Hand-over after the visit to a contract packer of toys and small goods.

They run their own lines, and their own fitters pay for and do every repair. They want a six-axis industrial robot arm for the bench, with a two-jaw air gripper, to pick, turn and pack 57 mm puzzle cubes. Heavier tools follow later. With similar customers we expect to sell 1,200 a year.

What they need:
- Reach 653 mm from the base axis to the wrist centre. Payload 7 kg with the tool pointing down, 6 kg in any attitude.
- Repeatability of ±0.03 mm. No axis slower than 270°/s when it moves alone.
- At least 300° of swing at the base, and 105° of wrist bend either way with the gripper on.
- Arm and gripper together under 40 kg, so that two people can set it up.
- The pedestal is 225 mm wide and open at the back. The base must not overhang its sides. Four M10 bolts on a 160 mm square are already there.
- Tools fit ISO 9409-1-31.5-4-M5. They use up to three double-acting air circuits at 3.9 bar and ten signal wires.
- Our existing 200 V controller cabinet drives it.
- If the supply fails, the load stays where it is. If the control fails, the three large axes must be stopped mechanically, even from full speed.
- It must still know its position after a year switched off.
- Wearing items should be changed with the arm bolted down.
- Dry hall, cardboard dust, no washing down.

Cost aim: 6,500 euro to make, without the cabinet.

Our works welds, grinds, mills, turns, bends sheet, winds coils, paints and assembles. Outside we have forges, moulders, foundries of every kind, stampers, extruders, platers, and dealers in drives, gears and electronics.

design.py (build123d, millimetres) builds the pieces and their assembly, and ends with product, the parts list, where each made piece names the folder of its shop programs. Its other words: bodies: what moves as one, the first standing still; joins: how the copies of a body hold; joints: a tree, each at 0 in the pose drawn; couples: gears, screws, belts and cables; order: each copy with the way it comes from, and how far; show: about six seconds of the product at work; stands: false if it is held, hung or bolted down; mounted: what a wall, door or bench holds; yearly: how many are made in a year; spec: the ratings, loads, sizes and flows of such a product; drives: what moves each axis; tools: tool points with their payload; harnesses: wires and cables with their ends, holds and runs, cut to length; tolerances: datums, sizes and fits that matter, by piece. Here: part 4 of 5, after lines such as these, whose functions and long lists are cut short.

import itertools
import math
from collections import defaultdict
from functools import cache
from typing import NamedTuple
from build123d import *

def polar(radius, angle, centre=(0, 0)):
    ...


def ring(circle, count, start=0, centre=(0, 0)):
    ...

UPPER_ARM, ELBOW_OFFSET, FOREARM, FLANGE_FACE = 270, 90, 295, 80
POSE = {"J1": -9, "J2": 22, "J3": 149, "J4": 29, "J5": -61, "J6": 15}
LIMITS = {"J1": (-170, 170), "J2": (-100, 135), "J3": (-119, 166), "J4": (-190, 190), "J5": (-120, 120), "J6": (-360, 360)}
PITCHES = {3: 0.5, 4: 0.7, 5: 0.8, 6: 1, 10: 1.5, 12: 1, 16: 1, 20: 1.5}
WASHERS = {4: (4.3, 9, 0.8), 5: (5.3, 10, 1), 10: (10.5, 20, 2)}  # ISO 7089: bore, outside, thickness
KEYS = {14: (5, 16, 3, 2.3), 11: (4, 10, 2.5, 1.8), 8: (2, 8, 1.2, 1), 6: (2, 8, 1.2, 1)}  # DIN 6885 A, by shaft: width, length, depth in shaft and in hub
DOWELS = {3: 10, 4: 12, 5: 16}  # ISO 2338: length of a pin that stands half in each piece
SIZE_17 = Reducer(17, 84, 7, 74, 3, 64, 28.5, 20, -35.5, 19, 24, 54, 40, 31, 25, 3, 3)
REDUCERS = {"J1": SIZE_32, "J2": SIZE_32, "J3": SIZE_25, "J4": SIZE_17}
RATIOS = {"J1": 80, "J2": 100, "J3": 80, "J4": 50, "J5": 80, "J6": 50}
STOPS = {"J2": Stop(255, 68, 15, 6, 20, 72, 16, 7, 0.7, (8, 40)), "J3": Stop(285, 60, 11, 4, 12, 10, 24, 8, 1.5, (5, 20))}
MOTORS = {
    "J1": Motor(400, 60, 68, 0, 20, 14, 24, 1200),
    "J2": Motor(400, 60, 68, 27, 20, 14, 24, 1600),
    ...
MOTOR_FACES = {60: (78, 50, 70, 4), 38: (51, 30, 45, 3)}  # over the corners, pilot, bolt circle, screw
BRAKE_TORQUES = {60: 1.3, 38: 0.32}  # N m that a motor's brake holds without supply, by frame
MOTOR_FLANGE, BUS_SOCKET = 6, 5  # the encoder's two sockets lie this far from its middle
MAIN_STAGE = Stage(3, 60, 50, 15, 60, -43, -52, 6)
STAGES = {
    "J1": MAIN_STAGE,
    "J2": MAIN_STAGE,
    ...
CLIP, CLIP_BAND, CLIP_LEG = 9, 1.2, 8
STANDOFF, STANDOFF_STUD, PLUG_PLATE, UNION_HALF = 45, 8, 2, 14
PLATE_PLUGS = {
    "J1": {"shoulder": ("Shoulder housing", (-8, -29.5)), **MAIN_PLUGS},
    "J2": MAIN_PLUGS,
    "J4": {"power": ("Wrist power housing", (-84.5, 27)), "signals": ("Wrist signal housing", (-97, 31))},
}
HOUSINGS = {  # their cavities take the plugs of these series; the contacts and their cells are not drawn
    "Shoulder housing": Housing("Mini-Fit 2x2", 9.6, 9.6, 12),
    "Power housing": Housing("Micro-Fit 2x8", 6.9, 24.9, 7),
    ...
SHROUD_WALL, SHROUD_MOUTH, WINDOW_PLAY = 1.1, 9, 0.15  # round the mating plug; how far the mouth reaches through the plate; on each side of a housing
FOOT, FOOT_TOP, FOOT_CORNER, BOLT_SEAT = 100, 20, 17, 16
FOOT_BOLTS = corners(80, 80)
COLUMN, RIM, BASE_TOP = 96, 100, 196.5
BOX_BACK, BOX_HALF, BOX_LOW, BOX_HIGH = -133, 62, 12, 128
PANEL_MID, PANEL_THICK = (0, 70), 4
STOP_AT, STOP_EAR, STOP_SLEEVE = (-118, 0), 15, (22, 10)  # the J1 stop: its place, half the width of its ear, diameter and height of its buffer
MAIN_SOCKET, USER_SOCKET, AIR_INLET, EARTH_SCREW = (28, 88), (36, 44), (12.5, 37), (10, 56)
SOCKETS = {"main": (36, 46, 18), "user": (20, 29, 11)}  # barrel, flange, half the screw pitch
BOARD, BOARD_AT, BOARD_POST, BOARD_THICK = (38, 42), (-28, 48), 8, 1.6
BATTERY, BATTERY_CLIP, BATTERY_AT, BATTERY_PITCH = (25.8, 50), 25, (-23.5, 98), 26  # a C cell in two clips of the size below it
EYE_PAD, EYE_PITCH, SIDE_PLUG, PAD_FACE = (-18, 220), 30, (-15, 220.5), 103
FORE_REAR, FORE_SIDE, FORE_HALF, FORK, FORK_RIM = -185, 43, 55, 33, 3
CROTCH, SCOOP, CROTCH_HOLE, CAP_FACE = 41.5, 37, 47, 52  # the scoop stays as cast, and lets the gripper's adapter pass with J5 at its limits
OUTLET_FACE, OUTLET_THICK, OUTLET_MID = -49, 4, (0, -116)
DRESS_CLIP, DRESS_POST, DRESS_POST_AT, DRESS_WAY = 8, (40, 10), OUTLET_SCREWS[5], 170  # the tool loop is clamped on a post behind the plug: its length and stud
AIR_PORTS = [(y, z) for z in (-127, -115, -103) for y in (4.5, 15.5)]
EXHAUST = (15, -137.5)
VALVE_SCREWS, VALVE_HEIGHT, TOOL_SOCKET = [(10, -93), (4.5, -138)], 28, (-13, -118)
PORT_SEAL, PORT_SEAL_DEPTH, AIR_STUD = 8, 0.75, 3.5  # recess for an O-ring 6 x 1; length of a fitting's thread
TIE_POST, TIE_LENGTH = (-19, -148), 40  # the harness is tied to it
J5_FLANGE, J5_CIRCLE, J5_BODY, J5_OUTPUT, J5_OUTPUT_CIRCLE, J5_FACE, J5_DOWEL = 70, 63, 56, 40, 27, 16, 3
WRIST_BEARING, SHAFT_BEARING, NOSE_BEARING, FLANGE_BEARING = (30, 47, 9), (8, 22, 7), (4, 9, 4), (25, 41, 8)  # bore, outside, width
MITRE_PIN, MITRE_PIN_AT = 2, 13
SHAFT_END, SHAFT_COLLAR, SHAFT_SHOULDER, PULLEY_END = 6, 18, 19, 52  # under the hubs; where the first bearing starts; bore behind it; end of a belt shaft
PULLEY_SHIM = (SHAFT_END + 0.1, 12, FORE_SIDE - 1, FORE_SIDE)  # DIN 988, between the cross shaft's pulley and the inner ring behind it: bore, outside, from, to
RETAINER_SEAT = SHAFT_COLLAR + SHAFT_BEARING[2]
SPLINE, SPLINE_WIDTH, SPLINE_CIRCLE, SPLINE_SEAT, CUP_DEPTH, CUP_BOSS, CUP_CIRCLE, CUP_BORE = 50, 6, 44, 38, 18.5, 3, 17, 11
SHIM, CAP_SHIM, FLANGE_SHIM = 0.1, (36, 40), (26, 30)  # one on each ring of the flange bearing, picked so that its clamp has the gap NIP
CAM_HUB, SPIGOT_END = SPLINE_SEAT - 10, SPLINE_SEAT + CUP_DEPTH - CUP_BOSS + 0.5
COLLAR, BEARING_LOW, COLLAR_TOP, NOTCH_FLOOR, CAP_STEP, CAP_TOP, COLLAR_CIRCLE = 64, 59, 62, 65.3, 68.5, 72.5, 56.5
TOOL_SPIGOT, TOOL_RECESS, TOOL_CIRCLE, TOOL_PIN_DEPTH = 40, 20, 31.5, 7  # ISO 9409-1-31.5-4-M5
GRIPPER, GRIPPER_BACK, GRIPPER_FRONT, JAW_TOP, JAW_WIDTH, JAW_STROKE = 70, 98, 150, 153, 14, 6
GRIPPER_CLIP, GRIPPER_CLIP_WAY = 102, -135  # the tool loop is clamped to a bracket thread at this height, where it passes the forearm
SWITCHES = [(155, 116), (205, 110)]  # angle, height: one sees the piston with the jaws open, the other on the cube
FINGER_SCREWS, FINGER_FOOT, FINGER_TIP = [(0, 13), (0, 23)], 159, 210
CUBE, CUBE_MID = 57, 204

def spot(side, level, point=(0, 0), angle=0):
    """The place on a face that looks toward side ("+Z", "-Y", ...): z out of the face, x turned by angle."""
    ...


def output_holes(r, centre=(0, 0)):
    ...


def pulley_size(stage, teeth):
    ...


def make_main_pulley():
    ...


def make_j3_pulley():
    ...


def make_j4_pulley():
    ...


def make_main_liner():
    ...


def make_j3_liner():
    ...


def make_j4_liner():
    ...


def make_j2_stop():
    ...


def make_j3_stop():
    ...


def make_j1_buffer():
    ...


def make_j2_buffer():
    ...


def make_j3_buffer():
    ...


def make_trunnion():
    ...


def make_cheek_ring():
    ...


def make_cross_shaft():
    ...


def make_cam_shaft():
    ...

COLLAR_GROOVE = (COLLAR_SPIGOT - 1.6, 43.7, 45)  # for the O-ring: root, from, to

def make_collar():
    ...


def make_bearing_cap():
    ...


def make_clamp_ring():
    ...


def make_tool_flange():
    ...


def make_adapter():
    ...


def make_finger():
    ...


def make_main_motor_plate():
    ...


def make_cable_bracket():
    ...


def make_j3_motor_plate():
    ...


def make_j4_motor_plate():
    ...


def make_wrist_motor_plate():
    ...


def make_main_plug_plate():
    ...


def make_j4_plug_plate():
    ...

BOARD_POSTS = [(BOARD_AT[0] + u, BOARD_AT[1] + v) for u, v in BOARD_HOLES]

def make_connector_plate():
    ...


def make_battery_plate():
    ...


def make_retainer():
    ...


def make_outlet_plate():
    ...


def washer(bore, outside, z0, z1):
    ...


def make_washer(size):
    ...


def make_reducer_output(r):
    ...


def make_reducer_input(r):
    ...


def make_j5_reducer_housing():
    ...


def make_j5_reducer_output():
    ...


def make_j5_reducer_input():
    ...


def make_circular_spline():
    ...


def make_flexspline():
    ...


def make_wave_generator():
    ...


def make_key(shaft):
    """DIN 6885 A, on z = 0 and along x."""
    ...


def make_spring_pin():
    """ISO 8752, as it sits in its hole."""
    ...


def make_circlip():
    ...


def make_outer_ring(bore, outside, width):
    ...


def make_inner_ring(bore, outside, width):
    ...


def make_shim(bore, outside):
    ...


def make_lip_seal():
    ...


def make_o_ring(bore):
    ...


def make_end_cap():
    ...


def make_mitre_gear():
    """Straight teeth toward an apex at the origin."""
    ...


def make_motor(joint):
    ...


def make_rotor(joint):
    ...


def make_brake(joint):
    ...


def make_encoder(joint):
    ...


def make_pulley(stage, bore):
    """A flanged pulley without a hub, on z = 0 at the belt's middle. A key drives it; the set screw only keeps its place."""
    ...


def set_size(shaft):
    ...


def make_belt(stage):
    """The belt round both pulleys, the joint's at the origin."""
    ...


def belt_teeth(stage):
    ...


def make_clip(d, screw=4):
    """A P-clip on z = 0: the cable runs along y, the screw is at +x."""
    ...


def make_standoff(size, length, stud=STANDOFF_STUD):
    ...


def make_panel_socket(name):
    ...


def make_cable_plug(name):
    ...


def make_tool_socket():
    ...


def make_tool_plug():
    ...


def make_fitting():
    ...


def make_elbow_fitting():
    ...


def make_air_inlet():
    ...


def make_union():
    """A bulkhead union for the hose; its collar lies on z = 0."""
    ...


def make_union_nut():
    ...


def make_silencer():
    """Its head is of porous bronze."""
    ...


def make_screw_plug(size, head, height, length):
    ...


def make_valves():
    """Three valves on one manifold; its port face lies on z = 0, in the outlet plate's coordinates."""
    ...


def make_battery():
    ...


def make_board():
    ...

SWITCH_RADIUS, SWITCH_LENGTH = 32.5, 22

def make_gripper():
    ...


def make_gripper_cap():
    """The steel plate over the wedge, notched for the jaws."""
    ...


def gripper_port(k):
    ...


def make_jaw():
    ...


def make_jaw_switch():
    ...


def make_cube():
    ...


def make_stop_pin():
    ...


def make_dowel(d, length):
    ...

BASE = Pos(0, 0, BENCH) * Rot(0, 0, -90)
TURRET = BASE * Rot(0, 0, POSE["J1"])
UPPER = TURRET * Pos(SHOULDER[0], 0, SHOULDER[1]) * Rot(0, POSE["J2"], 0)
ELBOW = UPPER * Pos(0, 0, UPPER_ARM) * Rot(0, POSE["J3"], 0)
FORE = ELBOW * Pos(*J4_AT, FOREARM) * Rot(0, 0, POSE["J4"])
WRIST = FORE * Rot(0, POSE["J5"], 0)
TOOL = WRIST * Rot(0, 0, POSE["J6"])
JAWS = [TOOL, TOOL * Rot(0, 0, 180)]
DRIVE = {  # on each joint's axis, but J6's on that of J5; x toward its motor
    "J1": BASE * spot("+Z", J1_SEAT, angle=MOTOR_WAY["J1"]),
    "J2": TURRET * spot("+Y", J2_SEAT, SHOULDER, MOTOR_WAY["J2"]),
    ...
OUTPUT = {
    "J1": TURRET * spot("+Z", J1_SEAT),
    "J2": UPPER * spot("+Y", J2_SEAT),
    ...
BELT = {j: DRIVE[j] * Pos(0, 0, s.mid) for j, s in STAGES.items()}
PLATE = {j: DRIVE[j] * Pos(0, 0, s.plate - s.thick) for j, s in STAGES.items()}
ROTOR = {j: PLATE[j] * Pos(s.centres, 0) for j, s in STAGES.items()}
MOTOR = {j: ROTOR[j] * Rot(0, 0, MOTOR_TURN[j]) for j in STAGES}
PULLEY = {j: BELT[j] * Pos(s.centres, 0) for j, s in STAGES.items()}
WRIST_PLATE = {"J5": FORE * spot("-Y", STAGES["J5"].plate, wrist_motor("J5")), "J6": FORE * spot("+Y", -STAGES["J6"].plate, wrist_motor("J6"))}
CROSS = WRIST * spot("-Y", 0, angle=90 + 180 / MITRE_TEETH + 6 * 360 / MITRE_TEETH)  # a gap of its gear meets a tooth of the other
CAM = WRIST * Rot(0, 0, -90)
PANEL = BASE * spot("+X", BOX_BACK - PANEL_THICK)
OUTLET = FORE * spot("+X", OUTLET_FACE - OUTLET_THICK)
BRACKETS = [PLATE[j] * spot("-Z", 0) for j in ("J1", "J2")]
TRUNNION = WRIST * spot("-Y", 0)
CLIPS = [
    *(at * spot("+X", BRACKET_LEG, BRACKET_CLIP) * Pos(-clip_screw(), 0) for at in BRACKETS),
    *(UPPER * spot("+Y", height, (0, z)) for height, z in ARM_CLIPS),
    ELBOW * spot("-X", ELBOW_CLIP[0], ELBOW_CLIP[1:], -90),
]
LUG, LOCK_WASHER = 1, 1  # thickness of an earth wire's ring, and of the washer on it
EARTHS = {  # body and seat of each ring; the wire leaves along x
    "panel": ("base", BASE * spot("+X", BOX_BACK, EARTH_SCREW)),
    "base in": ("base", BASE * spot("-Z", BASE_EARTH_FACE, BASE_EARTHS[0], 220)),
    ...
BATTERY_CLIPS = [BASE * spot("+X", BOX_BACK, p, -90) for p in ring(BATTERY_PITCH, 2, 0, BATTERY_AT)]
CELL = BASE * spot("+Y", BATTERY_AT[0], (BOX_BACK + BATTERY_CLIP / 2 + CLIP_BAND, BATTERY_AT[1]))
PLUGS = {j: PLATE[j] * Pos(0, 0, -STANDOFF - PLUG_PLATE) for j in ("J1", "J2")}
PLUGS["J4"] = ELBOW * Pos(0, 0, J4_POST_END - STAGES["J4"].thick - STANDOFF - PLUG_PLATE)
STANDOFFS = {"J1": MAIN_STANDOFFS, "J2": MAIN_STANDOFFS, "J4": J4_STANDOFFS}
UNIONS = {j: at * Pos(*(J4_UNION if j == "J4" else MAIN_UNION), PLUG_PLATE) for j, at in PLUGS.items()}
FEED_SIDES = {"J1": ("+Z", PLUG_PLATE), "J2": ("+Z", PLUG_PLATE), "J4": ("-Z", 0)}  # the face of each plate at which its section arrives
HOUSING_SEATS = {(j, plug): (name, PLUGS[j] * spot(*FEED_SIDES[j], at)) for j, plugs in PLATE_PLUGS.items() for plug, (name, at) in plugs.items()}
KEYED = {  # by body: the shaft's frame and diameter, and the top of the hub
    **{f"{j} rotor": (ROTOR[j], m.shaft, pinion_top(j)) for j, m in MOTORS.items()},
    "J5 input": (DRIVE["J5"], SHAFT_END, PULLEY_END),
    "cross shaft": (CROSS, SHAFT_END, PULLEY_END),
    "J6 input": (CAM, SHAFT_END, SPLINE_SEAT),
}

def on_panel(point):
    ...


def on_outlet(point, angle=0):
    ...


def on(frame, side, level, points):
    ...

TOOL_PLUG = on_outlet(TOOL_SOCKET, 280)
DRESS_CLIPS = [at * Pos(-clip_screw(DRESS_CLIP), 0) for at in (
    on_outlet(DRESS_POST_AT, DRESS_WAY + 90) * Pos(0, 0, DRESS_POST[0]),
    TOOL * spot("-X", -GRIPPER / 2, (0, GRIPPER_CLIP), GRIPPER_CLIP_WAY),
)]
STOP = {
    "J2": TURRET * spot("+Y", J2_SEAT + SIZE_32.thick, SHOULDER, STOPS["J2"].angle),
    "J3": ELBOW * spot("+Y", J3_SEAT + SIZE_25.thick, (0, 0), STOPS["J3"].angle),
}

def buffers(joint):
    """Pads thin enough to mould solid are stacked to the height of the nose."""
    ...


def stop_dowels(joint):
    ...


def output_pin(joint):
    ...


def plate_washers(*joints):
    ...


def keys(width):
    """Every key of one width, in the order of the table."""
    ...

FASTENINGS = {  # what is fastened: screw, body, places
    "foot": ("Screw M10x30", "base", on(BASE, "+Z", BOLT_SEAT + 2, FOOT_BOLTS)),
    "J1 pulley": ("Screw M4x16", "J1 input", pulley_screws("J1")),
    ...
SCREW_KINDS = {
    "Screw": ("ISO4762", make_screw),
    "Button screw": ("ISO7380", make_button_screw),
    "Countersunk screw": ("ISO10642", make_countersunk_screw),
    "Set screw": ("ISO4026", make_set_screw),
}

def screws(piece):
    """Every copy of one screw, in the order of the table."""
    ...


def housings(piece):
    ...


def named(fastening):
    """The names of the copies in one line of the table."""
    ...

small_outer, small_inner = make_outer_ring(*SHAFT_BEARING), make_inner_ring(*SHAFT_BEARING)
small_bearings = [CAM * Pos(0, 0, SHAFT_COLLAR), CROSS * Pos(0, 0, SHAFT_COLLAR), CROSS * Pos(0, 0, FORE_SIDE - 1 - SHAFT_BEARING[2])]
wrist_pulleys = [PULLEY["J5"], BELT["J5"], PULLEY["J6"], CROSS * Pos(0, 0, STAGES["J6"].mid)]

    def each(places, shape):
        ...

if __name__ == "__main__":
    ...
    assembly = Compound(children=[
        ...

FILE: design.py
        OUTPUT["J4"] * make_reducer_output(SIZE_17),  # J4 reducer output-1
        DRIVE["J4"] * make_reducer_input(SIZE_17),  # J4 reducer input-1
        DRIVE["J5"] * make_j5_reducer_housing(),  # J5 reducer-1
        OUTPUT["J5"] * make_j5_reducer_output(),  # J5 reducer output-1
        DRIVE["J5"] * make_j5_reducer_input(),  # J5 reducer input-1
        WRIST * make_circular_spline(),  # Circular spline-1
        TOOL * make_flexspline(),  # Flexspline-1
        CAM * make_wave_generator(),  # Wave generator-1
        MOTOR["J1"] * make_motor("J1"),  # J1 motor-1
        ROTOR["J1"] * make_rotor("J1"),  # J1 rotor-1
        MOTOR["J1"] * make_encoder("J1"),  # J1 encoder-1
        MOTOR["J2"] * make_motor("J2"),  # J2 motor-1
        ROTOR["J2"] * make_rotor("J2"),  # J2 rotor-1
        MOTOR["J2"] * make_brake("J2"),  # J2 brake-1
        MOTOR["J2"] * make_encoder("J2"),  # J2 encoder-1
        MOTOR["J3"] * make_motor("J3"),  # J3 motor-1
        ROTOR["J3"] * make_rotor("J3"),  # J3 rotor-1
        MOTOR["J3"] * make_brake("J3"),  # J3 brake-1
        MOTOR["J3"] * make_encoder("J3"),  # J3 encoder-1
        MOTOR["J4"] * make_motor("J4"),  # J4 motor-1
        ROTOR["J4"] * make_rotor("J4"),  # J4 rotor-1
        MOTOR["J4"] * make_brake("J4"),  # J4 brake-1
        MOTOR["J4"] * make_encoder("J4"),  # J4 encoder-1
        MOTOR["J5"] * make_motor("J5"),  # J5 motor-1
        ROTOR["J5"] * make_rotor("J5"),  # J5 rotor-1
        MOTOR["J5"] * make_brake("J5"),  # J5 brake-1
        MOTOR["J5"] * make_encoder("J5"),  # J5 encoder-1
        MOTOR["J6"] * make_motor("J6"),  # J6 motor-1
        ROTOR["J6"] * make_rotor("J6"),  # J6 rotor-1
        MOTOR["J6"] * make_encoder("J6"),  # J6 encoder-1
        *each([DRIVE["J1"], DRIVE["J2"]], make_main_pulley()),  # Main pulley
        DRIVE["J3"] * make_j3_pulley(),  # J3 pulley-1
        DRIVE["J4"] * make_j4_pulley(),  # J4 pulley-1
        *each([PULLEY["J1"], PULLEY["J2"]], make_pulley(MAIN_STAGE, MOTORS["J1"].shaft)),  # Main motor pulley
        PULLEY["J3"] * make_pulley(STAGES["J3"], MOTORS["J3"].shaft),  # J3 motor pulley-1
        PULLEY["J4"] * make_pulley(STAGES["J4"], MOTORS["J4"].shaft),  # J4 motor pulley-1
        *each(wrist_pulleys, make_pulley(STAGES["J5"], MOTORS["J5"].shaft)),  # Wrist pulley
        *each([BELT["J1"], BELT["J2"]], make_belt(MAIN_STAGE)),  # Main belt
        BELT["J3"] * make_belt(STAGES["J3"]),  # J3 belt-1
        BELT["J4"] * make_belt(STAGES["J4"]),  # J4 belt-1
        BELT["J5"] * make_belt(STAGES["J5"]),  # J5 belt-1
        BELT["J6"] * make_belt(STAGES["J6"]),  # J6 belt-1
        *each([PLATE["J1"], PLATE["J2"]], make_main_motor_plate()),  # Main motor plate
        PLATE["J3"] * make_j3_motor_plate(),  # J3 motor plate-1
        PLATE["J4"] * make_j4_motor_plate(),  # J4 motor plate-1
        *each(WRIST_PLATE.values(), make_wrist_motor_plate()),  # Wrist motor plate
        *each(keys(5), make_key(MOTORS["J1"].shaft)),  # Key 5
        *each(keys(4), make_key(MOTORS["J3"].shaft)),  # Key 4
        *each(keys(2), make_key(SHAFT_END)),  # Key 2
        *each([at for j in PLUGS for at in on(PLUGS[j], "-Z", STANDOFF + PLUG_PLATE, STANDOFFS[j])], make_standoff(4, STANDOFF)),  # Plug standoff
        *each([PLUGS["J1"], PLUGS["J2"]], make_main_plug_plate()),  # Main plug plate
        PLUGS["J4"] * make_j4_plug_plate(),  # J4 plug plate-1
        *housings("Shoulder housing"),  # Shoulder housing
        *housings("Power housing"),  # Power housing
        *housings("Signal housing"),  # Signal housing
        *housings("Wrist power housing"),  # Wrist power housing
        *housings("Wrist signal housing"),  # Wrist signal housing
        *each(UNIONS.values(), make_union()),  # Hose union
        *each(UNIONS.values(), make_union_nut()),  # Union nut
        *each([OUTPUT["J1"], OUTPUT["J2"]], make_main_liner()),  # Main liner
        OUTPUT["J3"] * make_j3_liner(),  # J3 liner-1
        OUTPUT["J4"] * make_j4_liner(),  # J4 liner-1
        BASE * Pos(*STOP_AT, BASE_TOP + STOP_SLEEVE[1]) * make_stop_pin(),  # J1 stop pin-1
        BASE * Pos(*STOP_AT, BASE_TOP) * make_j1_buffer(),  # J1 buffer-1
        STOP["J2"] * make_j2_stop(),  # J2 stop-1
        STOP["J3"] * make_j3_stop(),  # J3 stop-1
        *each(buffers("J2"), make_j2_buffer()),  # J2 buffer
        *each(buffers("J3"), make_j3_buffer()),  # J3 buffer
        *each(stop_dowels("J2"), make_dowel(*STOPS["J2"].dowel)),  # J2 stop dowel
        *each(stop_dowels("J3"), make_dowel(*STOPS["J3"].dowel)),  # J3 stop dowel
        *each(BRACKETS, make_cable_bracket()),  # Cable bracket
        *each(CLIPS, make_clip(CLIP)),  # Harness clip
        FORE * spot("+Y", 0.5 - FORK, TIE_POST) * make_standoff(4, TIE_LENGTH),  # Tie post-1
        FORE * spot("-Z", -CAP_FACE) * make_end_cap(),  # End cap-1
        TRUNNION * make_trunnion(),  # Trunnion-1
        FORE * spot("-Y", -FORK - 0.5) * make_outer_ring(*WRIST_BEARING),  # Wrist bearing outer-1
        WRIST * spot("-Y", -FORK - 0.5) * make_inner_ring(*WRIST_BEARING),  # Wrist bearing inner-1
        FORE * spot("-Y", 0) * make_cheek_ring(),  # Cheek ring-1
        *each(small_bearings, small_outer),  # Shaft bearing outer
        *each(small_bearings, small_inner),  # Shaft bearing inner
        CROSS * make_cross_shaft(),  # Cross shaft-1
        CROSS * washer(*PULLEY_SHIM),  # Pulley shim-1
        CAM * make_cam_shaft(),  # Cam shaft-1
        *each([CROSS, CAM], make_mitre_gear()),  # Mitre gear
        *each([at * spot("+Y", 0, (0, MITRE_PIN_AT), 90) for at in (CROSS, CAM)], make_spring_pin()),  # Spring pin

        CAM * washer(SHAFT_BEARING[0] + 0.1, 11, RETAINER_SEAT, CAM_HUB),  # Shim ring-1
        CAM * Pos(0, 0, SPLINE_SEAT) * make_circlip(),  # Circlip-1
        TOOL * Pos(0, 0, SPIGOT_END) * make_outer_ring(*NOSE_BEARING),  # Nose bearing outer-1
        CAM * Pos(0, 0, SPIGOT_END) * make_inner_ring(*NOSE_BEARING),  # Nose bearing inner-1
        WRIST * Pos(0, 0, RETAINER_SEAT) * make_retainer(),  # Bearing retainer-1
        WRIST * make_collar(),  # Collar-1
        WRIST * Pos(0, 0, sum(COLLAR_GROOVE[1:]) / 2) * make_o_ring(COLLAR_GROOVE[0]),  # O-ring-1
        WRIST * make_bearing_cap(),  # Bearing cap-1
        WRIST * make_lip_seal(),  # Lip seal-1
        WRIST * Pos(0, 0, BEARING_LOW) * make_outer_ring(*FLANGE_BEARING),  # Flange bearing outer-1
        TOOL * Pos(0, 0, BEARING_LOW) * make_inner_ring(*FLANGE_BEARING),  # Flange bearing inner-1
        WRIST * make_shim(*CAP_SHIM),  # Cap shim-1
        TOOL * make_shim(*FLANGE_SHIM),  # Flange shim-1
        TOOL * make_clamp_ring(),  # Clamp ring-1
        TOOL * make_tool_flange(),  # Tool flange-1
        OUTLET * make_outlet_plate(),  # Outlet plate-1
        OUTLET * Pos(0, 0, OUTLET_THICK) * make_valves(),  # Valve manifold-1
        *each(on(OUTLET, "+Z", OUTLET_THICK + PORT_SEAL_DEPTH / 2, [*AIR_PORTS, EXHAUST]), make_o_ring(PORT_SEAL - 2)),  # Port O-ring
        on_outlet(EXHAUST) * make_silencer(),  # Silencer-1
        on_outlet(TOOL_SOCKET) * make_tool_socket(),  # Tool socket-1
        TOOL_PLUG * make_tool_plug(),  # Tool plug-1
        on_outlet(DRESS_POST_AT) * make_standoff(3, *DRESS_POST),  # Loop post-1
        *each(DRESS_CLIPS, make_clip(DRESS_CLIP, 3)),  # Loop clip
        *each([on_outlet(p) for p in AIR_PORTS[:2]], make_fitting()),  # Air fitting
        *each([on_outlet(p) for p in AIR_PORTS[2:]], make_screw_plug(5, 8, 3, AIR_STUD)),  # Port plug
        TURRET * spot("-Y", -PAD_FACE, SIDE_PLUG) * make_screw_plug(20, 24, 3, 8),  # Turret plug-1
        PANEL * make_connector_plate(),  # Connector plate-1
        PANEL * make_battery_plate(),  # Battery plate-1
        on_panel(MAIN_SOCKET) * make_panel_socket("main"),  # Main socket-1
        on_panel(USER_SOCKET) * make_panel_socket("user"),  # User socket-1
        on_panel(MAIN_SOCKET) * make_cable_plug("main"),  # Main plug-1
        on_panel(USER_SOCKET) * make_cable_plug("user"),  # User plug-1
        on_panel(AIR_INLET) * make_air_inlet(),  # Air inlet-1
        *each(on(BASE, "+X", BOX_BACK, BOARD_POSTS), make_standoff(3, BOARD_POST, PANEL_THICK)),  # Board standoff
        BASE * spot("+X", BOX_BACK + BOARD_POST, BOARD_AT) * make_board(),  # Battery board-1
        *each([at * Pos(0, 0, LUG) for _, at in EARTHS.values()], washer(4.3, 8, 0, LOCK_WASHER)),  # Lock washer
        *each(BATTERY_CLIPS, make_clip(BATTERY_CLIP)),  # Battery clip
        CELL * make_battery(),  # Battery-1
        TOOL * make_adapter(),  # Adapter-1
        *each([TOOL * Pos(TOOL_CIRCLE / 2, 0, FLANGE_FACE - TOOL_PIN_DEPTH), *output_pin("J1"), *output_pin("J2")], make_dowel(5, DOWELS[5])),  # Dowel
        *each(output_pin("J3"), make_dowel(4, DOWELS[4])),  # Elbow dowel
        *each(output_pin("J4") + on(OUTPUT["J5"], "+Z", J5_FACE - DOWELS[3] / 2, ring(J5_OUTPUT_CIRCLE, 1)), make_dowel(3, DOWELS[3])),  # Wrist dowel
        TOOL * make_gripper(),  # Gripper-1
        TOOL * make_gripper_cap(),  # Gripper cap-1
        *each(JAWS, make_jaw()),  # Gripper jaw
        *each(JAWS, make_finger()),  # Finger
        *each([TOOL * gripper_port(k) for k in range(2)], make_elbow_fitting()),  # Air elbow
        *each([TOOL * Pos(*polar(SWITCH_RADIUS, a), z) for a, z in SWITCHES], make_jaw_switch()),  # Jaw switch
        TOOL * Pos(0, 0, CUBE_MID) * make_cube(),  # Cube-1
        *each(on(BASE, "+Z", BOLT_SEAT, FOOT_BOLTS), make_washer(10)),  # Washer M10
        *each(plate_washers("J1", "J2"), make_washer(5)),  # Washer M5
        *each(plate_washers("J3", "J4"), make_washer(4)),  # Washer M4
        *screws("Button screw M3x6"),  # Button screw M3x6
        *screws("Button screw M3x8"),  # Button screw M3x8
        *screws("Button screw M3x10"),  # Button screw M3x10
        *screws("Button screw M4x6"),  # Button screw M4x6
        *screws("Button screw M4x8"),  # Button screw M4x8
        *screws("Button screw M4x10"),  # Button screw M4x10
        *screws("Countersunk screw M4x20"),  # Countersunk screw M4x20
        *screws("Countersunk screw M5x40"),  # Countersunk screw M5x40
        *screws("Screw M3x6"),  # Screw M3x6
        *screws("Screw M3x10"),  # Screw M3x10
        *screws("Screw M3x12"),  # Screw M3x12
        *screws("Screw M3x14"),  # Screw M3x14
        *screws("Screw M3x25"),  # Screw M3x25
        *screws("Screw M4x12"),  # Screw M4x12
        *screws("Screw M4x16"),  # Screw M4x16
        *screws("Screw M5x12"),  # Screw M5x12
        *screws("Screw M5x16"),  # Screw M5x16
        *screws("Screw M5x20"),  # Screw M5x20
        *screws("Screw M5x50"),  # Screw M5x50
        *screws("Screw M6x20"),  # Screw M6x20
        *screws("Screw M10x30"),  # Screw M10x30
        *screws("Set screw M3x3"),  # Set screw M3x3
        *screws("Set screw M4x10"),  # Set screw M4x10
    ])


# ================================================================ Product
def point(frame, *xyz):
    return [round(v, 3) for v in (frame * Pos(*xyz)).position]


def way(frame, *xyz):
    """A direction of the frame, given as a vector or as a side."""
    xyz = spot(xyz[0], int(xyz[0][0] + "1")).position if len(xyz) == 1 else xyz
    return [round(v, 6) for v in ((frame * Pos(*xyz)).position - frame.position).normalized()]


def copies(piece, count):
    return [f"{piece}-{k + 1}" for k in range(count)]


def made(material, finish, *names):
    return {name: {"folder": name.lower().replace(" ", "_"), "material": material, "finish": finish} for name in names}


def bought(name, material, finish, grams, *threads, **more):
    return {"bought": name, "material": material, "finish": finish, "grams": grams, **({"threads": sum(threads, [])} if threads else {}), **more}


def thread(size, z0, z1, points=((0, 0),), male=False):
    return [{"male": male, "d": size, "pitch": PITCHES.get(size, 1), "from": [*p, z0], "to": [*p, z1]} for p in points]


def cross_thread(size, x0, x1, z=0):
    return [{"male": False, "d": size, "pitch": PITCHES[size], "from": [x1, 0, z], "to": [x0, 0, z]}]


IVORY = "#e4dabd"
pieces = {
    **made("aluminium A356", "#5b6596 paint", "Base"),
    **made("aluminium A356", IVORY + " paint", "Turret", "Upper arm", "Elbow housing", "Forearm", "Wrist housing"),
    **made("ABS", IVORY + " paint", "Turret cover", "Shoulder cover", "Arm cover", "Elbow cover", "Hood", "Left forearm cover", "Right forearm cover"),
    **made("aluminium 6061-T6", "aluminium", "Turntable", "Main pulley", "J3 pulley", "J4 pulley", "Adapter", "Finger", "Wrist ring"),
    **made("aluminium 5052-H32", "black anodised", "Outlet plate", "Rating plate"),
    **made("aluminium 5052-H32", "aluminium", "Badge", "Main motor plate", "J3 motor plate", "J4 motor plate"),
    **made("stainless steel 304", "stainless steel", "Bearing retainer"),
    **made("mild steel S235", "zinc steel", "Main plug plate", "J4 plug plate", "Wrist motor plate", "Cable bracket", "Bottom plate", "Connector plate", "Battery plate"),
    **made("acetal (POM)", "white plastic", "Main liner", "J3 liner", "J4 liner"),
    **made("steel C45", "blackened steel", "J2 stop", "J3 stop", "Trunnion", "Cheek ring", "Cross shaft", "Cam shaft", "Collar", "Bearing cap", "Clamp ring", "Tool flange"),
    **made("TPU", "#d8d4c8 plastic", "J1 buffer"),
    **made("TPU", "#c98a2b plastic", "J2 buffer", "J3 buffer"),
    **made("FR4", "green plastic", "Battery board"),
}
for joint, grams in (("J1", (3060, 900, 400)), ("J2", (3060, 900, 400)), ("J3", (1430, 420, 200)), ("J4", (680, 200, 120))):
    r = REDUCERS[joint]
    torque = {"J1": 118, "J2": 137, "J3": 63, "J4": 21}[joint]
    unit = f"strain wave reducer, {'high-torque ' * (joint == 'J4')}hollow unit {r.frame} with piloted output, {RATIOS[joint]} to 1, {torque} N m, bore {r.bore}"
    pieces[f"{joint} reducer"] = bought(unit, "alloy steel", "grey steel", grams[0])
    pieces[f"{joint} reducer output"] = bought(unit, "bearing steel", "bright steel", grams[1], thread(r.screw, r.face, r.face - 1.6 * r.screw, output_holes(r)))
    pieces[f"{joint} reducer input"] = bought(unit, "alloy steel", "bright steel", grams[2], thread(r.hub_screw, r.tail, r.tail + 5, ring(r.hub_circle, 6)))
for joint, m in MOTORS.items():
    unit = f"AC servo motor {m.watts} W, 200 V, {m.watts / 314:.2f} N m, 6000 rpm, frame {m.frame}, short shaft {m.shaft} x {m.reach} with keyway, 17 bit absolute encoder" + (f", 24 V spring brake {BRAKE_TORQUES[m.frame]} N m" if m.brake else "")
    brake = m.frame * 6 - 40 if m.brake else 0
    tapped = [thread(3, 0, -MOTOR_FLANGE, ring(MOTOR_FACES[38][2], 4, 45))] if joint in WRIST_PLATE else []
    pieces[f"{joint} motor"] = bought(unit, "steel", "black paint", round(0.79 * (m.grams - brake)), *tapped)
    pieces[f"{joint} rotor"] = bought(unit, "steel", "bright steel", round(0.15 * (m.grams - brake)))
    pieces[f"{joint} encoder"] = bought(unit, "PBT-GF30", "#9c1f1f plastic", round(0.06 * (m.grams - brake)))
    if m.brake:
        pieces[f"{joint} brake"] = bought(unit, "steel", "grey steel", brake)
for name, joint, grams in (("Main", "J1", 78), ("J3", "J3", 40), ("J4", "J4", 8), ("J5", "J5", 4), ("J6", "J6", 4)):
    s, bore = STAGES[joint], MOTORS[joint].shaft
    teeth = belt_teeth(s)
    belt = f"timing belt round-tooth {s.pitch} mm, {s.width} wide, endless, {teeth * s.pitch} long, {teeth} teeth"
    pieces[f"{name} belt"] = bought(belt, "rubber", "black rubber", round(teeth * s.pitch**2 * s.width / 1400, 1), flexible=True)
    pulley = f"hubless flanged timing pulley, {s.pitch} mm pitch, {s.pinion} teeth, {s.width} mm belt, bore {bore} with keyway"
    pieces["Wrist pulley" if s.pitch == 2 else f"{name} motor pulley"] = bought(pulley, "aluminium", "aluminium", grams, cross_thread(set_size(bore), bore / 2, pulley_size(s, s.pinion) / 2))
for name, unit, grams in (
    ("Wrist bearing", "sealed ball bearing 6906-2RS, 30 x 47 x 9", 24),
    ("Shaft bearing", "sealed ball bearing 608-2RS, 8 x 22 x 7", 6),
    ("Nose bearing", "shielded ball bearing 684-2Z, 4 x 9 x 4", 0.5),
    ("Flange bearing", "crossed roller bearing 25 x 41 x 8, split outer ring, 3.83 kN", 25),
):
    pieces[name + " outer"] = pieces[name + " inner"] = bought(unit, "bearing steel", "ground steel", grams)
for width, length, _, _ in KEYS.values():
    pieces[f"Key {width}"] = bought(f"parallel key DIN6885 A {width} x {width} x {length}, steel C45", "steel", "bright steel", round(width**2 * length / 137, 2))
for name, h in HOUSINGS.items():
    pieces[name] = bought(f"shrouded crimp connector housing with panel ears, {h.kind}", "pa6", "black plastic", round(h.width * h.length * (h.back + SHROUD_MOUTH) / 1400, 1))
FLAT_UNIT = "strain wave reducer, flat unit 17 with crossed roller output and input shaft, 80 to 1, 18 N m"
CUP_SET = "strain wave reducer, high-torque cup component set 14, 50 to 1, 7 N m"
AIR_GRIPPER = "two-jaw parallel gripper, double-acting air cylinder, bore 50, stroke 12, 220 N at 0.39 MPa"
HOSE_UNION = "push-in air bulkhead union M10 with nut, 4 mm tube"
PICKED_SHIM = "precision shim ring {} x {}, picked from 0.02 to 0.3 thick in steps of 0.02"
pieces |= {
    "J5 reducer": bought(FLAT_UNIT, "alloy steel", "grey steel", 300),
    "J5 reducer output": bought(FLAT_UNIT, "bearing steel", "bright steel", 110, thread(3, J5_FACE, J5_FACE + 7, ring(J5_OUTPUT_CIRCLE, 8, 22.5))),
    "J5 reducer input": bought(FLAT_UNIT, "alloy steel", "bright steel", 50),
    "Circular spline": bought(CUP_SET, "cast iron", "grey steel", 45),
    "Flexspline": bought(CUP_SET, "alloy steel", "bright steel", 18),
    "Wave generator": bought(CUP_SET, "bearing steel", "bright steel", 27),
    "Mitre gear": bought("hardened mitre gear, module 0.8, 20 teeth, bore 6 with pin hole", "alloy steel", "bright steel", 8),
    "Spring pin": bought("slotted spring pin ISO 8752 2 x 12, heavy duty, 2.82 kN", "spring steel", "blackened steel", 0.2),
    "Circlip": bought("shaft circlip DIN 471 6 x 0.7, groove 5.7 x 0.8", "spring steel", "blackened steel", 0.143, flexible=True),
    "Shim ring": bought("spacer ring 8 x 11 x 3", "steel", "bright steel", 1),
    "Pulley shim": bought("shim ring DIN 988 6 x 12 x 1", "steel", "bright steel", 0.66),
    "Cap shim": bought(PICKED_SHIM.format(*CAP_SHIM), "steel", "bright steel", 0.19),
    "Flange shim": bought(PICKED_SHIM.format(*FLANGE_SHIM), "steel", "bright steel", 0.14),
    "O-ring": bought("O-ring 48 x 1, NBR", "rubber NBR", "black rubber", 0.2),
    "Port O-ring": bought("O-ring 6 x 1, NBR", "rubber NBR", "black rubber", 0.02),
    "Lock washer": bought("serrated lock washer DIN 6798 A 4.3", "spring steel", "zinc steel", 0.2),
    "Lip seal": bought("slim rotary lip seal 40 x 47 x 4, NBR", "rubber NBR", "black rubber", 3),
    "End cap": bought("bore sealing cap 47 x 7, NBR on steel", "rubber NBR", IVORY + " paint", 9),
    "Plug standoff": bought("steel spacer bolt M4 x 45, male and female", "steel", "zinc steel", 14, thread(4, 0, -STANDOFF_STUD, male=True), thread(4, STANDOFF, STANDOFF - 8)),
    "Hose union": bought(HOSE_UNION, "brass", "nickel", 11, thread(10, 0, -UNION_HALF, male=True)),
    "Union nut": bought(HOSE_UNION, "brass", "nickel", 1, thread(10, -PLUG_PLATE, -PLUG_PLATE - 3)),
    "Silencer": bought("air silencer M5, sintered bronze, flat", "brass", "brass", 1.5, thread(5, 0, -AIR_STUD, male=True)),
    "Tie post": bought("steel spacer bolt M4 x 40, male and female", "steel", "zinc steel", 13, thread(4, 0, -STANDOFF_STUD, male=True), thread(4, TIE_LENGTH, TIE_LENGTH - 8)),
    "Board standoff": bought("brass spacer bolt M3 x 8, male and female", "brass", "brass", 1.5, thread(3, 0, -PANEL_THICK, male=True), thread(3, BOARD_POST, BOARD_POST - 6)),
    "Harness clip": bought(f"nylon P-clip {CLIP} mm, 10 wide, M4, black", "pa6", "black plastic", 0.75, flexible=True),
    "Loop post": bought("steel spacer bolt M3 x 40, male and female", "steel", "blackened steel", 8, thread(3, 0, -DRESS_POST[1], male=True), thread(3, DRESS_POST[0], DRESS_POST[0] - 6)),
    "Loop clip": bought(f"nylon P-clip {DRESS_CLIP} mm, 10 wide, M3, black", "pa6", "black plastic", 0.7, flexible=True),
    "Battery clip": bought(f"nylon P-clip {BATTERY_CLIP} mm, 10 wide, M4, black", "pa6", "black plastic", 1.7, flexible=True),
    "Battery": bought("lithium thionyl chloride primary battery ER26500, 3.6 V, 8.5 Ah, with lead", "steel", "#3a2f7d plastic", 53),
    "Valve manifold": bought("manifold of three 5/2 double solenoid air valves, 24 V, 0.35 W, 0.7 MPa, common exhaust", "aluminium", "light grey plastic", 85, thread(3, 0, 7, VALVE_SCREWS)),
    "Tool socket": bought("round panel socket with a header behind, 10 pins, M16 x 1, 50 V, 1 A", "brass", "nickel", 14, thread(16, 0, -OUTLET_THICK - 4, male=True), thread(16, 2, 12, male=True)),
    "Tool plug": bought("round angled cable plug, 10 pins, 60 V, 1 A", "PA6", "black plastic", 28, thread(16, 3, 12)),
    "Air fitting": bought("slim push-in air fitting M5 with seal, 4 mm tube, straight", "brass", "nickel", 3, thread(5, 0, -AIR_STUD, male=True)),
    "Air elbow": bought("slim push-in air elbow M5 with seal, 4 mm tube, swivelling", "PBT", "white plastic", 4, thread(5, 0, -AIR_STUD, male=True)),
    "Air inlet": bought("push-in air bulkhead union M12 x 1, 6 to 4 mm tube", "brass", "nickel", 16, thread(12, 0, -12, male=True)),
    "Port plug": bought("air port plug M5 with seal", "brass", "nickel", 1.5, thread(5, 0, -AIR_STUD, male=True)),
    "Turret plug": bought("nylon blanking plug M20 x 1.5", "pa6", "black plastic", 4, thread(20, 0, -8, male=True)),
    "Main socket": bought("round flanged socket, 61 pins, 500 V, 10 A", "aluminium", "black paint", 75, thread(SOCKETS["main"][0], 3, 17, male=True)),
    "Main plug": bought("round cable plug, 61 pins, 500 V, 10 A", "aluminium", "black paint", 130, thread(SOCKETS["main"][0], 5, 17)),
    "User socket": bought("round flanged socket, 19 pins, 60 V, 1 A", "zinc", "nickel", 28, thread(SOCKETS["user"][0], 3, 17, male=True)),
    "User plug": bought("round cable plug, 19 pins, 60 V, 1 A", "zinc", "nickel", 40, thread(SOCKETS["user"][0], 5, 17)),
    "Gripper": bought(AIR_GRIPPER, "aluminium", "aluminium", 438, cross_thread(3, 6 - GRIPPER / 2, -GRIPPER / 2, GRIPPER_CLIP),
                      [{"male": False, "d": 5, "pitch": 0.8, "from": point(gripper_port(k), 0, 0, 0), "to": point(gripper_port(k), 0, 0, -6)} for k in range(2)]),
    "Gripper cap": bought(AIR_GRIPPER, "stainless steel", "stainless steel", 7),
    "Gripper jaw": bought(AIR_GRIPPER, "steel", "blackened steel", 35, thread(5, JAW_TOP, JAW_TOP - 8, FINGER_SCREWS)),
    "Jaw switch": bought("solid state cylinder switch, 24 V, two wires, for a 4 mm groove, with lead", "PBT", "black plastic", 2),
    "Cube": bought("puzzle cube 57 mm", "ABS", "#2f9a55 plastic", 100, prop=True),
    "Dowel": {"bought": "ISO2338 5x16"},
    "Elbow dowel": {"bought": "ISO2338 4x12"},
    "Wrist dowel": {"bought": "ISO2338 3x10"},
    "J1 stop pin": bought("hardened dowel pin with M6 pulling thread 12 m6 x 32, steel, ISO 8735", "steel", "ground steel", 26),
    "J2 stop dowel": bought("hardened dowel pin 8 m6 x 40, steel, ISO 8734", "steel", "ground steel", 15.7),
    "J3 stop dowel": bought("hardened dowel pin 5 m6 x 20, steel, ISO 8734", "steel", "ground steel", 3.1),
    **{f"Washer M{size}": {"bought": f"ISO7089 M{size}"} for size in WASHERS},
    **{name: {"bought": SCREW_KINDS[name.split(" M")[0]][0] + " M" + name.split(" M")[1]} for name, _, _ in FASTENINGS.values()},
}
for name in pieces:
    if name.startswith("Button screw") or " M10" in name:
        pieces[name]["finish"] = "zinc steel"


def stator(joint):
    return [f"{joint} {part}-1" for part in ("motor", "encoder", "brake") if f"{joint} {part}" in pieces]


def reducer(joint):
    return [f"{joint} reducer{part}-1" for part in ("", " output", " input")]


def part(joint, what):
    """J1 and J2 share their pulleys, belts, plates and liners."""
    return f"Main {what}-{joint[1]}" if joint in ("J1", "J2") else f"{joint} {what}-1"


def bearing(k):
    return [f"Shaft bearing outer-{k}", f"Shaft bearing inner-{k}"]


def key(body):
    width = KEYS[KEYED[body][1]][0]
    alike = [name for name, (_, shaft, _) in KEYED.items() if KEYS[shaft][0] == width]
    return f"Key {width}-{alike.index(body) + 1}"


def stop(joint):
    return [f"{joint} stop-1", *copies(f"{joint} stop dowel", 2), *copies(f"{joint} buffer", len(buffers(joint)))]


def housing(joint, plug):
    piece = HOUSING_SEATS[joint, plug][0]
    alike = [seat for seat, (name, _) in HOUSING_SEATS.items() if name == piece]
    return f"{piece}-{alike.index((joint, plug)) + 1}"


def plug_station(joint):
    """Plate, union, nut and two standoffs."""
    k = list(PLUGS).index(joint) + 1
    return [part(joint, "plug plate"), f"Hose union-{k}", f"Union nut-{k}", f"Plug standoff-{2 * k - 1}", f"Plug standoff-{2 * k}"]


CARRIER = {"J1": "base", "J2": "turret", "J3": "elbow", "J4": "elbow", "J5": "forearm", "J6": "forearm"}  # of each motor
LOCK_WASHERS = dict(zip(EARTHS, copies("Lock washer", len(EARTHS))))
PLATE_WASHERS = {"J1": copies("Washer M5", 4), "J2": copies("Washer M5", 8)[4:], "J3": copies("Washer M4", 3), "J4": copies("Washer M4", 6)[3:]}
MOTOR_PULLEYS = {**{j: part(j, "motor pulley") for j in REDUCERS}, "J5": "Wrist pulley-1", "J6": "Wrist pulley-3"}
fixed = {j: [f"{j} reducer-1", part(j, "motor plate"), part(j, "belt"), *stator(j), *PLATE_WASHERS[j]] for j in REDUCERS}
bodies = {
    "base": ["Base-1", *fixed["J1"]],
    "turret": ["Turret-1", "Turntable-1", "J1 reducer output-1", "Main liner-1", "Dowel-2", *fixed["J2"], *stop("J2"), *plug_station("J2"),
               "Cable bracket-2", "Harness clip-2", "Turret cover-1", "Turret plug-1"],
    "upper arm": ["Upper arm-1", "J2 reducer output-1", "J3 reducer output-1", "Main liner-2", "J3 liner-1", "Harness clip-3", "Harness clip-4", "Dowel-3", "Elbow dowel-1", "Shoulder cover-1", "Arm cover-1"],
    "elbow": ["Elbow housing-1", *fixed["J3"], *fixed["J4"], *stop("J3"), *plug_station("J4"), "Harness clip-5", "Elbow cover-1", "Hood-1", "Badge-1"],
    "forearm": ["Forearm-1", "J4 reducer output-1", "J4 liner-1", "End cap-1", "J5 reducer-1", *stator("J5"), *stator("J6"), *copies("Wrist motor plate", 2), "J5 belt-1", "J6 belt-1",
                "Wrist bearing outer-1", "Cheek ring-1", "Wrist dowel-1", "Tie post-1", "Left forearm cover-1", "Right forearm cover-1", "Wrist ring-1",
                "Outlet plate-1", "Valve manifold-1", *copies("Port O-ring", 7), "Silencer-1", "Tool socket-1", "Tool plug-1", *copies("Air fitting", 2), *copies("Port plug", 4),
                "Loop post-1", "Loop clip-1"],
    "wrist": ["Wrist housing-1", "J5 reducer output-1", "Trunnion-1", "Wrist bearing inner-1", *copies("Shaft bearing outer", 3), "Bearing retainer-1", "Circular spline-1", "Collar-1", "O-ring-1",
              "Bearing cap-1", "Cap shim-1", "Lip seal-1", "Flange bearing outer-1", "Wrist dowel-2"],
    "tool": ["Tool flange-1", "Flange shim-1", "Flange bearing inner-1", "Clamp ring-1", "Flexspline-1", "Nose bearing outer-1", "Adapter-1", "Dowel-1", "Gripper-1", "Gripper cap-1",
             *copies("Air elbow", 2), *copies("Jaw switch", 2), "Loop clip-2"],
    "left jaw": ["Gripper jaw-1", "Finger-1"],
    "right jaw": ["Gripper jaw-2", "Finger-2"],
    "cube": ["Cube-1"],
    **{f"{j} input": [f"{j} reducer input-1", part(j, "pulley")] for j in REDUCERS},
    "J5 input": ["J5 reducer input-1", "Wrist pulley-2"],
    "J6 input": ["Cam shaft-1", "Wave generator-1", "Mitre gear-2", "Spring pin-2", "Shim ring-1", "Circlip-1", "Shaft bearing inner-1", "Nose bearing inner-1"],
    "cross shaft": ["Cross shaft-1", "Mitre gear-1", "Spring pin-1", "Pulley shim-1", "Wrist pulley-4", "Shaft bearing inner-2", "Shaft bearing inner-3"],
    **{f"{j} rotor": [f"{j} rotor-1", MOTOR_PULLEYS[j]] for j in MOTORS},
}
for line, (_, body, _) in FASTENINGS.items():
    bodies[body] += named(line)
for name, (body, _) in EARTHS.items():
    bodies[body].append(LOCK_WASHERS[name])
for body in KEYED:
    bodies[body].append(key(body))
for joint, plug in HOUSING_SEATS:
    bodies[CARRIER[joint]].append(housing(joint, plug))


def hinge(name, parent, child, frame, side="+Z", **more):
    return {"name": name, "type": "hinge", "on": parent, "moves": child, "at": point(frame, 0, 0, 0), "axis": way(frame, side), **more}


LINKS = ["base", "turret", "upper arm", "elbow", "forearm", "wrist", "tool"]
AXES = {**DRIVE, "J6": WRIST * Pos(0, 0, COLLAR_TOP)}
JAW_RANGE = [-JAW_STROKE / 3, 2 * JAW_STROKE / 3]
joints = [
    # The ranges are the controller's; the buffers of J1, J2 and J3 are met about a degree beyond them.
    *(hinge(j, LINKS[k], LINKS[k + 1], AXES[j], range=[q - POSE[j] for q in LIMITS[j]]) for k, j in enumerate(POSE)),
    *(hinge(f"{j} input", CARRIER[j], f"{j} input", DRIVE[j]) for j in OUTPUT),
    hinge("J6 input", "wrist", "J6 input", CAM),
    hinge("cross shaft", "wrist", "cross shaft", CROSS),
    *(hinge(f"{j} rotor", CARRIER[j], f"{j} rotor", ROTOR[j]) for j in MOTORS),
    *({"name": name, "type": "slide", "on": "tool", "moves": body, "at": point(at, 0, 20, GRIPPER_FRONT), "axis": way(at, "+Y"), "range": JAW_RANGE}
      for name, body, at in zip(("grip", "right jaw"), ("left jaw", "right jaw"), JAWS)),
    {"name": "cube", "type": "slide", "on": "tool", "moves": "cube", "at": point(TOOL, 0, 0, CUBE_MID), "axis": way(TOOL, "+Z"), "range": [0, 60], "loose": True},
]
couples = [
    *({"follows": f"{j} input", "drive": j, "ratio": RATIOS[j] * (1 if j == "J3" else -1), "between": [f"{j} reducer input-1", f"{j} reducer output-1"], "unit": True} for j in OUTPUT),
    {"follows": "J6 input", "drive": "J6", "ratio": -RATIOS["J6"], "between": ["Wave generator-1", "Flexspline-1"], "unit": True},
    {"follows": "cross shaft", "drive": "J6 input", "ratio": -1, "between": ["Mitre gear-1", "Mitre gear-2"]},
    *({"follows": f"{j} rotor", "drive": f"{j} input", "between": [MOTOR_PULLEYS[j], part(j, "pulley")], "belt": part(j, "belt")} for j in REDUCERS),
    {"follows": "J5 rotor", "drive": "J5 input", "between": ["Wrist pulley-1", "Wrist pulley-2"], "belt": "J5 belt-1"},
    # The cross shaft lies on the J5 axis, so this motor also turns once for each turn of J5
    {"follows": "J6 rotor", "drive": "cross shaft", "between": ["Wrist pulley-3", "Wrist pulley-4"], "belt": "J6 belt-1"},
]
# Rated: the motor's torque through belt and reducer at 55 to 75 %. Peak: three times that, or the reducer's limit. No motor passes 6000 rpm.
RATINGS = {"J1": (85, 255, 375), "J2": (114, 330, 300), "J3": (45, 135, 375), "J4": (16.5, 43, 410), "J5": (16.5, 37, 410), "J6": (7, 18, 660)}
drives = [
    *({"joint": j, "by": [f"{j} motor-1", f"{j} rotor-1"], "rated": rated, "peak": peak, "speed": speed, "brake": bool(MOTORS[j].brake), **({"with": "J5"} if j == "J6" else {})}
      for j, (rated, peak, speed) in RATINGS.items()),
    # One piston moves both jaws through a wedge; each is listed by itself
    *({"joint": name, "by": ["Gripper-1", jaw], "rated": 220, "peak": 220, "speed": 60} for name, jaw in zip(("grip", "right jaw"), copies("Gripper jaw", 2))),
]


def put(names, frame=None, side="+Z", travel=40):
    step = {"put": [names] if isinstance(names, str) else names}
    return step | {"from": way(frame, side), "travel": travel} if frame else step


def fasten(*lines, deep=2):
    return [put(named(line), FASTENINGS[line][2][0], travel=int(FASTENINGS[line][0].split("x")[-1]) + deep) for line in lines]


def steer(name, frame, *moves):
    return {"put": [name], "path": [[length * v for v in way(frame, side)] for side, length in moves]}


def group(name, *items):
    return {"group": name, "steps": list(items)}


def wind(name):
    """An endless belt is slipped over the flange of its pulley."""
    return {"put": [name], "in_place": "wound"}


def reducer_steps(j):
    """A stop goes on while the flange can still turn on its pilot, so that the pins bring the holes into line."""
    gear = group(f"{j} gear", put(reducer(j)), put(part(j, "pulley"), DRIVE[j], "-Z"), *fasten(f"{j} pulley"))
    return [gear, put(f"@{j} gear", DRIVE[j], travel=100), *(block_steps(j) if j in STOPS else fasten(f"{j} flange"))]


def keyed(body, hub):
    frame = KEYED[body][0]
    return [put(key(body), frame, "+Y", 5), put(hub, frame)]


def motor_group(j, plate, *belt):
    return group(f"{j} drive", put(plate), put([*stator(j), f"{j} rotor-1"], DRIVE[j], "-Z"), *fasten(f"{j} motor"), *keyed(f"{j} rotor", MOTOR_PULLEYS[j]), *fasten(f"{j} set"), *belt)


def motor_steps(j):
    """The belt goes in on its pinion and slides onto the open end of the hollow pulley.

    The motor is then pushed outward with a force gauge, the plate is tightened, and a sonic meter checks the span.
    """
    way_in = steer("@J4 drive", ELBOW, ("-Z", 16), ("-X", 90)) if j == "J4" else put(f"@{j} drive", DRIVE[j], "-Z", 150)
    return [motor_group(j, part(j, "motor plate"), wind(part(j, "belt"))), way_in, put(PLATE_WASHERS[j], DRIVE[j], "-Z", 10), *fasten(f"{j} plate")]


def block_steps(j):
    block, left, right, *pads = stop(j)
    return [group(f"{j} block", put(block), put([left, right], STOP[j], "-Z")), put(f"@{j} block", STOP[j]), *fasten(f"{j} flange", f"{j} stop"), *(put(pad, STOP[j]) for pad in pads)]


def plug_steps(j):
    plate, union, nut, *standoffs = plug_station(j)
    snapped = put([housing(j, plug) for plug in PLATE_PLUGS[j]], PLUGS[j], FEED_SIDES[j][0], 12)
    station = group(f"{j} plugs", put(plate), put(union, PLUGS[j]), put(nut, PLUGS[j], "-Z"))
    return [put(standoffs, PLUGS[j], "-Z", 10), station, put(f"@{j} plugs", PLUGS[j], "-Z", 25), *fasten(f"{j} plugs"), snapped]

def earth_steps(*names):
    return [step for name in names for step in (put(LOCK_WASHERS[name], EARTHS[name][1], travel=15), *fasten(f"{name} earth"))]


def bracket_steps(j):
    k = int(j[1])
    return [group(f"{j} holder", put(f"Cable bracket-{k}"), put(f"Harness clip-{k}", CLIPS[k - 1]), *fasten(f"{j} clip")), put(f"@{j} holder", BRACKETS[k - 1], travel=130), *fasten(f"{j} bracket")]


# Harness clips and earth screws are put in loosely at their step, and tightened when the harness lies in them
order = [
    put("Base-1"), put("J1 stop pin-1", BASE), put("J1 buffer-1", BASE), *reducer_steps("J1"),
    put("Main liner-1", BASE, travel=120), put("Dowel-2", BASE), put("Turntable-1", BASE), *fasten("J1 output"),
    put("Turret-1", BASE), *fasten("turret"), *motor_steps("J1"), *bracket_steps("J1"), *plug_steps("J1"), *earth_steps("base in", "base out"),
    *reducer_steps("J2"), *motor_steps("J2"), *bracket_steps("J2"), *plug_steps("J2"), *earth_steps("turret in", "turret out"),
    put("Main liner-2", DRIVE["J2"], travel=100), put("Dowel-3", DRIVE["J2"]), put("Upper arm-1", UPPER, "+Y", 60), *fasten("J2 output"),
    group("elbow", put("Elbow housing-1"), *reducer_steps("J3"), *reducer_steps("J4"), *motor_steps("J3"), *motor_steps("J4"), *plug_steps("J4"),
          put("Harness clip-5", CLIPS[4]), *fasten("elbow clip"), *earth_steps("elbow in", "elbow out"), put("J3 liner-1", DRIVE["J3"], travel=90), put("Elbow dowel-1", DRIVE["J3"])),
    put("@elbow", ELBOW, "-Y", 80), *fasten("J3 output"), put(["Harness clip-3", "Harness clip-4"], UPPER, "+Y"), *fasten("arm clips"), *earth_steps("arm in", "arm out"),
    put("J4 liner-1", FORE, travel=90), put("Wrist dowel-1", FORE), put("Forearm-1", FORE), *fasten("J4 output", deep=220),
    put("End cap-1", FORE, travel=110), put("Tie post-1", FORE, "+Y", 90), *earth_steps("forearm"),
    put("Wrist housing-1", FORE, travel=100), group("J5 gear", put(reducer("J5")), put("Wrist dowel-2", DRIVE["J5"], "-Z")), put("@J5 gear", DRIVE["J5"]), *fasten("J5 output", deep=60),
    group("cam", put("Cam shaft-1"), put("Mitre gear-2", CAM, "-Z"), put("Spring pin-2", CAM, "+Y"), put(bearing(1), CAM, travel=50)),
    put("@cam", WRIST, travel=50), put("Bearing retainer-1", CAM), *fasten("retainer", deep=25),
    put("Shim ring-1", CAM), *keyed("J6 input", "Wave generator-1"), put("Circlip-1", CAM), put(["Nose bearing outer-1", "Nose bearing inner-1"], CAM),
    group("trunnion", put("Trunnion-1"), put(bearing(2), CROSS, "-Z"), put(bearing(3), CROSS),
          group("cross", put("Cross shaft-1"), put("Mitre gear-1", CROSS, "-Z"), put("Spring pin-1", CROSS, "+Y")), put("@cross", CROSS, "-Z", 50),
          put("Pulley shim-1", CROSS), *keyed("cross shaft", "Wrist pulley-4"), *fasten("cross pulley")),
    put("@trunnion", CROSS, travel=60), *fasten("trunnion", deep=15),
    group("cheek", put("Cheek ring-1"), put(["Wrist bearing outer-1", "Wrist bearing inner-1"], CROSS, "-Z")), put("@cheek", CROSS),
    *fasten("cheek ring", "J5 flange"), *keyed("J5 input", "Wrist pulley-2"), *fasten("J5 input set"),
    group("flange", put("Bearing cap-1"), put("Lip seal-1", WRIST), put("Cap shim-1", WRIST, "-Z"), put(["Flange bearing outer-1", "Flange bearing inner-1"], WRIST, "-Z"),
          group("pinned flange", put("Tool flange-1"), put("Dowel-1", TOOL), put("Flange shim-1", TOOL, "-Z")), put("@pinned flange", WRIST),  # pressed on an anvil, before the flange meets its bearing
          put("Clamp ring-1", WRIST, "-Z"), put("Collar-1", WRIST, "-Z"), put("O-ring-1", WRIST, "-Z"), put("Flexspline-1", WRIST, "-Z"), put("Circular spline-1", WRIST, "-Z"),
          *fasten("flexspline", "spline")),
    put("@flange", WRIST), *fasten("collar"),
    *(step for k, j in enumerate(WRIST_PLATE) for step in (motor_group(j, f"Wrist motor plate-{k + 1}"), put(f"@{j} drive", DRIVE[j], travel=100), wind(f"{j} belt-1"), *fasten(f"{j} plate"))),
    group("panel", put("Connector plate-1"), put("Air inlet-1", PANEL, "-Z"), put(["Main socket-1", "User socket-1"], PANEL, "-Z"), *fasten("sockets"), *earth_steps("panel")),
    put("@panel", PANEL, "-Z"), *fasten("panel"),
    group("battery", put("Battery plate-1"), put(copies("Board standoff", 4), PANEL), put("Battery board-1", PANEL), *fasten("board"),
          put(copies("Battery clip", 2), PANEL), put("Battery-1", CELL, "-Z", 60), *fasten("battery")),
    put("@battery", PANEL, "-Z"), *fasten("battery plate"),
    group("outlet", put("Valve manifold-1"), put(copies("Port O-ring", 7), OUTLET, "-Z"), put("Outlet plate-1", OUTLET, "-Z"), *fasten("valves"), put("Tool socket-1", OUTLET, "-Z"),
          put([*copies("Port plug", 4), "Silencer-1"], OUTLET, "-Z"), put(copies("Air fitting", 2), OUTLET, "-Z")),
    put("@outlet", OUTLET, "-Z", 60), *fasten("outlet"), put("Loop post-1", OUTLET, "-Z", 15),
    put("Bottom plate-1", BASE, "-Z"), *fasten("bottom plate"), put("Rating plate-1", BASE, "+Y"),
    put("Turret cover-1", TURRET, "-Y"), *fasten("turret cover"), put("Turret plug-1", TURRET, "-Y"),
    put(["Shoulder cover-1", "Arm cover-1"], UPPER, "+Y"), *fasten("shoulder cover", "arm cover"),
    put("Elbow cover-1", ELBOW, "-Y"), put("Hood-1", ELBOW, "-X", 90), *fasten("elbow cover", "hood"), put("Badge-1", ELBOW, "-X"),
    put("Left forearm cover-1", FORE, "+Y", 20), put("Right forearm cover-1", FORE, "-Y", 20), *fasten("left cover", "right cover"), put("Wrist ring-1", FORE, "-Y"),
    *(steer(f"{name}-{k + 1}", BASE, ("+Z", 40), ("+Y" if y > 0 else "-Y", 120)) for name in ("Washer M10", "Screw M10x30") for k, (_, y) in enumerate(FOOT_BOLTS)),
    put(["Main plug-1", "User plug-1"], PANEL, "-Z"),
    put("Adapter-1", TOOL), *fasten("adapter"), put(["Gripper-1", "Gripper cap-1", *copies("Gripper jaw", 2)], TOOL), *fasten("gripper"),
    put(copies("Jaw switch", 2), TOOL), put(copies("Finger", 2), TOOL), *fasten("left finger", "right finger"),
    *(put(f"Air elbow-{k + 1}", TOOL * gripper_port(k)) for k in range(2)), put("Tool plug-1", TOOL_PLUG),
    *(put(clip, at, travel=15) for clip, at in zip(copies("Loop clip", 2), DRESS_CLIPS)), *fasten("post clip", "gripper clip"), put("Cube-1", TOOL, travel=60),
]
joins = [
    ["End cap-1", "Forearm-1", "press"], ["Lip seal-1", "Bearing cap-1", "press"],  # their rubber rims are sold 0.2 over size and drawn as fitted
    ["Wrist bearing outer-1", "Cheek ring-1", "press"], *([f"Shaft bearing outer-{k}", "Trunnion-1", "press"] for k in (2, 3)),
    ["Shaft bearing inner-1", "Cam shaft-1", "press"], ["Nose bearing inner-1", "Cam shaft-1", "press"],
    ["Spring pin-1", "Cross shaft-1", "press"], ["Spring pin-2", "Cam shaft-1", "press"], ["Circlip-1", "Cam shaft-1", "snap"],
    ["Dowel-1", "Tool flange-1", "press"],  # m6 in the standard's H7 hole is only a transition fit; it is set with retaining compound
    *([dowel, f"{j} reducer output-1", "press"] for j, dowel in zip(OUTPUT, ("Dowel-2", "Dowel-3", "Elbow dowel-1", "Wrist dowel-1", "Wrist dowel-2"))),
    ["J1 stop pin-1", "Base-1", "press"], ["J1 buffer-1", "J1 stop pin-1", "glue"],
    *([dowel, f"{j} stop-1", "press"] for j in STOPS for dowel in copies(f"{j} stop dowel", 2)),
    *([buffer, f"{j} stop-1", "glue"] for j in STOPS for buffer in copies(f"{j} buffer", len(buffers(j)))),
    *([housing(j, plug), part(j, "plug plate"), "snap"] for j, plug in HOUSING_SEATS),
    ["Badge-1", "Hood-1", "glue"], ["Rating plate-1", "Base-1", "glue"], ["Wrist ring-1", "Right forearm cover-1", "glue"],
    *([clip, "Battery-1", "clamp"] for clip in copies("Battery clip", 2)),
    *([switch, "Gripper-1", "press"] for switch in copies("Jaw switch", 2)),  # each is jammed in its groove by a set screw of its own
]

# The controller stands in a cabinet of its own, and every rail enters at the connector plate.
#   200 V three-phase from one servo amplifier an axis: J1, J2 2.8 A (8.4 peak), J3 1.6 A (4.8), J4, J5 1 A (3), J6 0.8 A (2.4);
#     main socket to each motor's plug, with an earth wire each; fuses and overload trips are in the controller
#   Protective earth: main socket to the connector plate and the base, then from casting to casting, past every plug; 0.06 ohm to the forearm
#   24 V from four brake outputs, 0.3 A each: main socket to the plugs of J2 to J5
#   5 V, 0.5 A, sensed at the battery board, and the serial pair: main socket, board, then from encoder to encoder; J6 gets 4.8 V;
#     the pair's screen has a pin in every plug, and is earthed at the board
#   3.6 V, 0.6 mA from the battery while the controller is off: battery board, the same plugs
#   24 V from six valve outputs, 15 mA each, and ten user lines to inputs, two pairs of them for the jaw switches: user socket
#   Air, 0.39 MPa: inlet, valve manifold, two hoses to the gripper; the valves exhaust to the outside through the silencer
#   The stop buttons and the door switch make a category 1 stop (IEC 60204-1): the amplifiers ramp all six axes down at peak torque,
#     and after 0.5 s a safety relay cuts their supply and the brake rail, so that the brakes of J2 to J5 close.
#     Stretched out and at top speed (76 J), J1 stands after 0.09 s and 17 degrees.
#   Dynamic brake: whenever that supply is off, or an amplifier trips, normally closed relays put the windings of all six motors
#     on resistors, through the same three wires; 6.8 ohm a phase keep J1 within its peak current and stop it in about 35 degrees.
#     J1 and J6 have no holding brake: J1 carries no weight, and the gripper and its load lie on the axis of J6.
#
# The harness is four sections, each finished and tested on the bench. They part at the plug plates, next to the belts:
# to change a belt, the one section that runs through it is unplugged there, and its tail is passed through the loop.
# The two eared housings of the J4 plate are too large for the J3 liner: their crimped contacts are pushed in after threading.
# Across a joint the wires lie loose and greased, so each twists by itself; they are clamped with the axis at the middle of its travel.
SECTIONS = {"Panel": ["J1"], "Turret": ["J2"], "Arm": ["J3", "J4"], "Forearm": ["J5", "J6"]}
MOTOR_WIRES = {  # gauge, rated current, and a plug that bears the peak
    "J1": (22, 2.8, "JST VH 4"), "J2": (22, 2.8, "JST VH 6"), "J3": (24, 1.6, "Nano-Fit 2x3"),
    "J4": (26, 1, "JST PA 6"), "J5": (26, 1, "JST PA 6"), "J6": (26, 0.8, "JST PA 4"),
}
BUS_SUPPLY = [("+5V", 1, 22, "red", 0.5), ("GND", 2, 22, "black", 0.5)]  # net, pin, gauge, colour, amps
BUS_BACKUP, BUS_SENSE = [("VBAT", 6, 28, "brown", 0.001)], [("+5V", 7, 28, "red", 0), ("GND", 8, 28, "black", 0)]
BUS_PAIR = [("SD_P", 3, "blue", 0.02), ("SD_N", 4, "white", 0.02), ("SCREEN", 5, "grey", 0)]
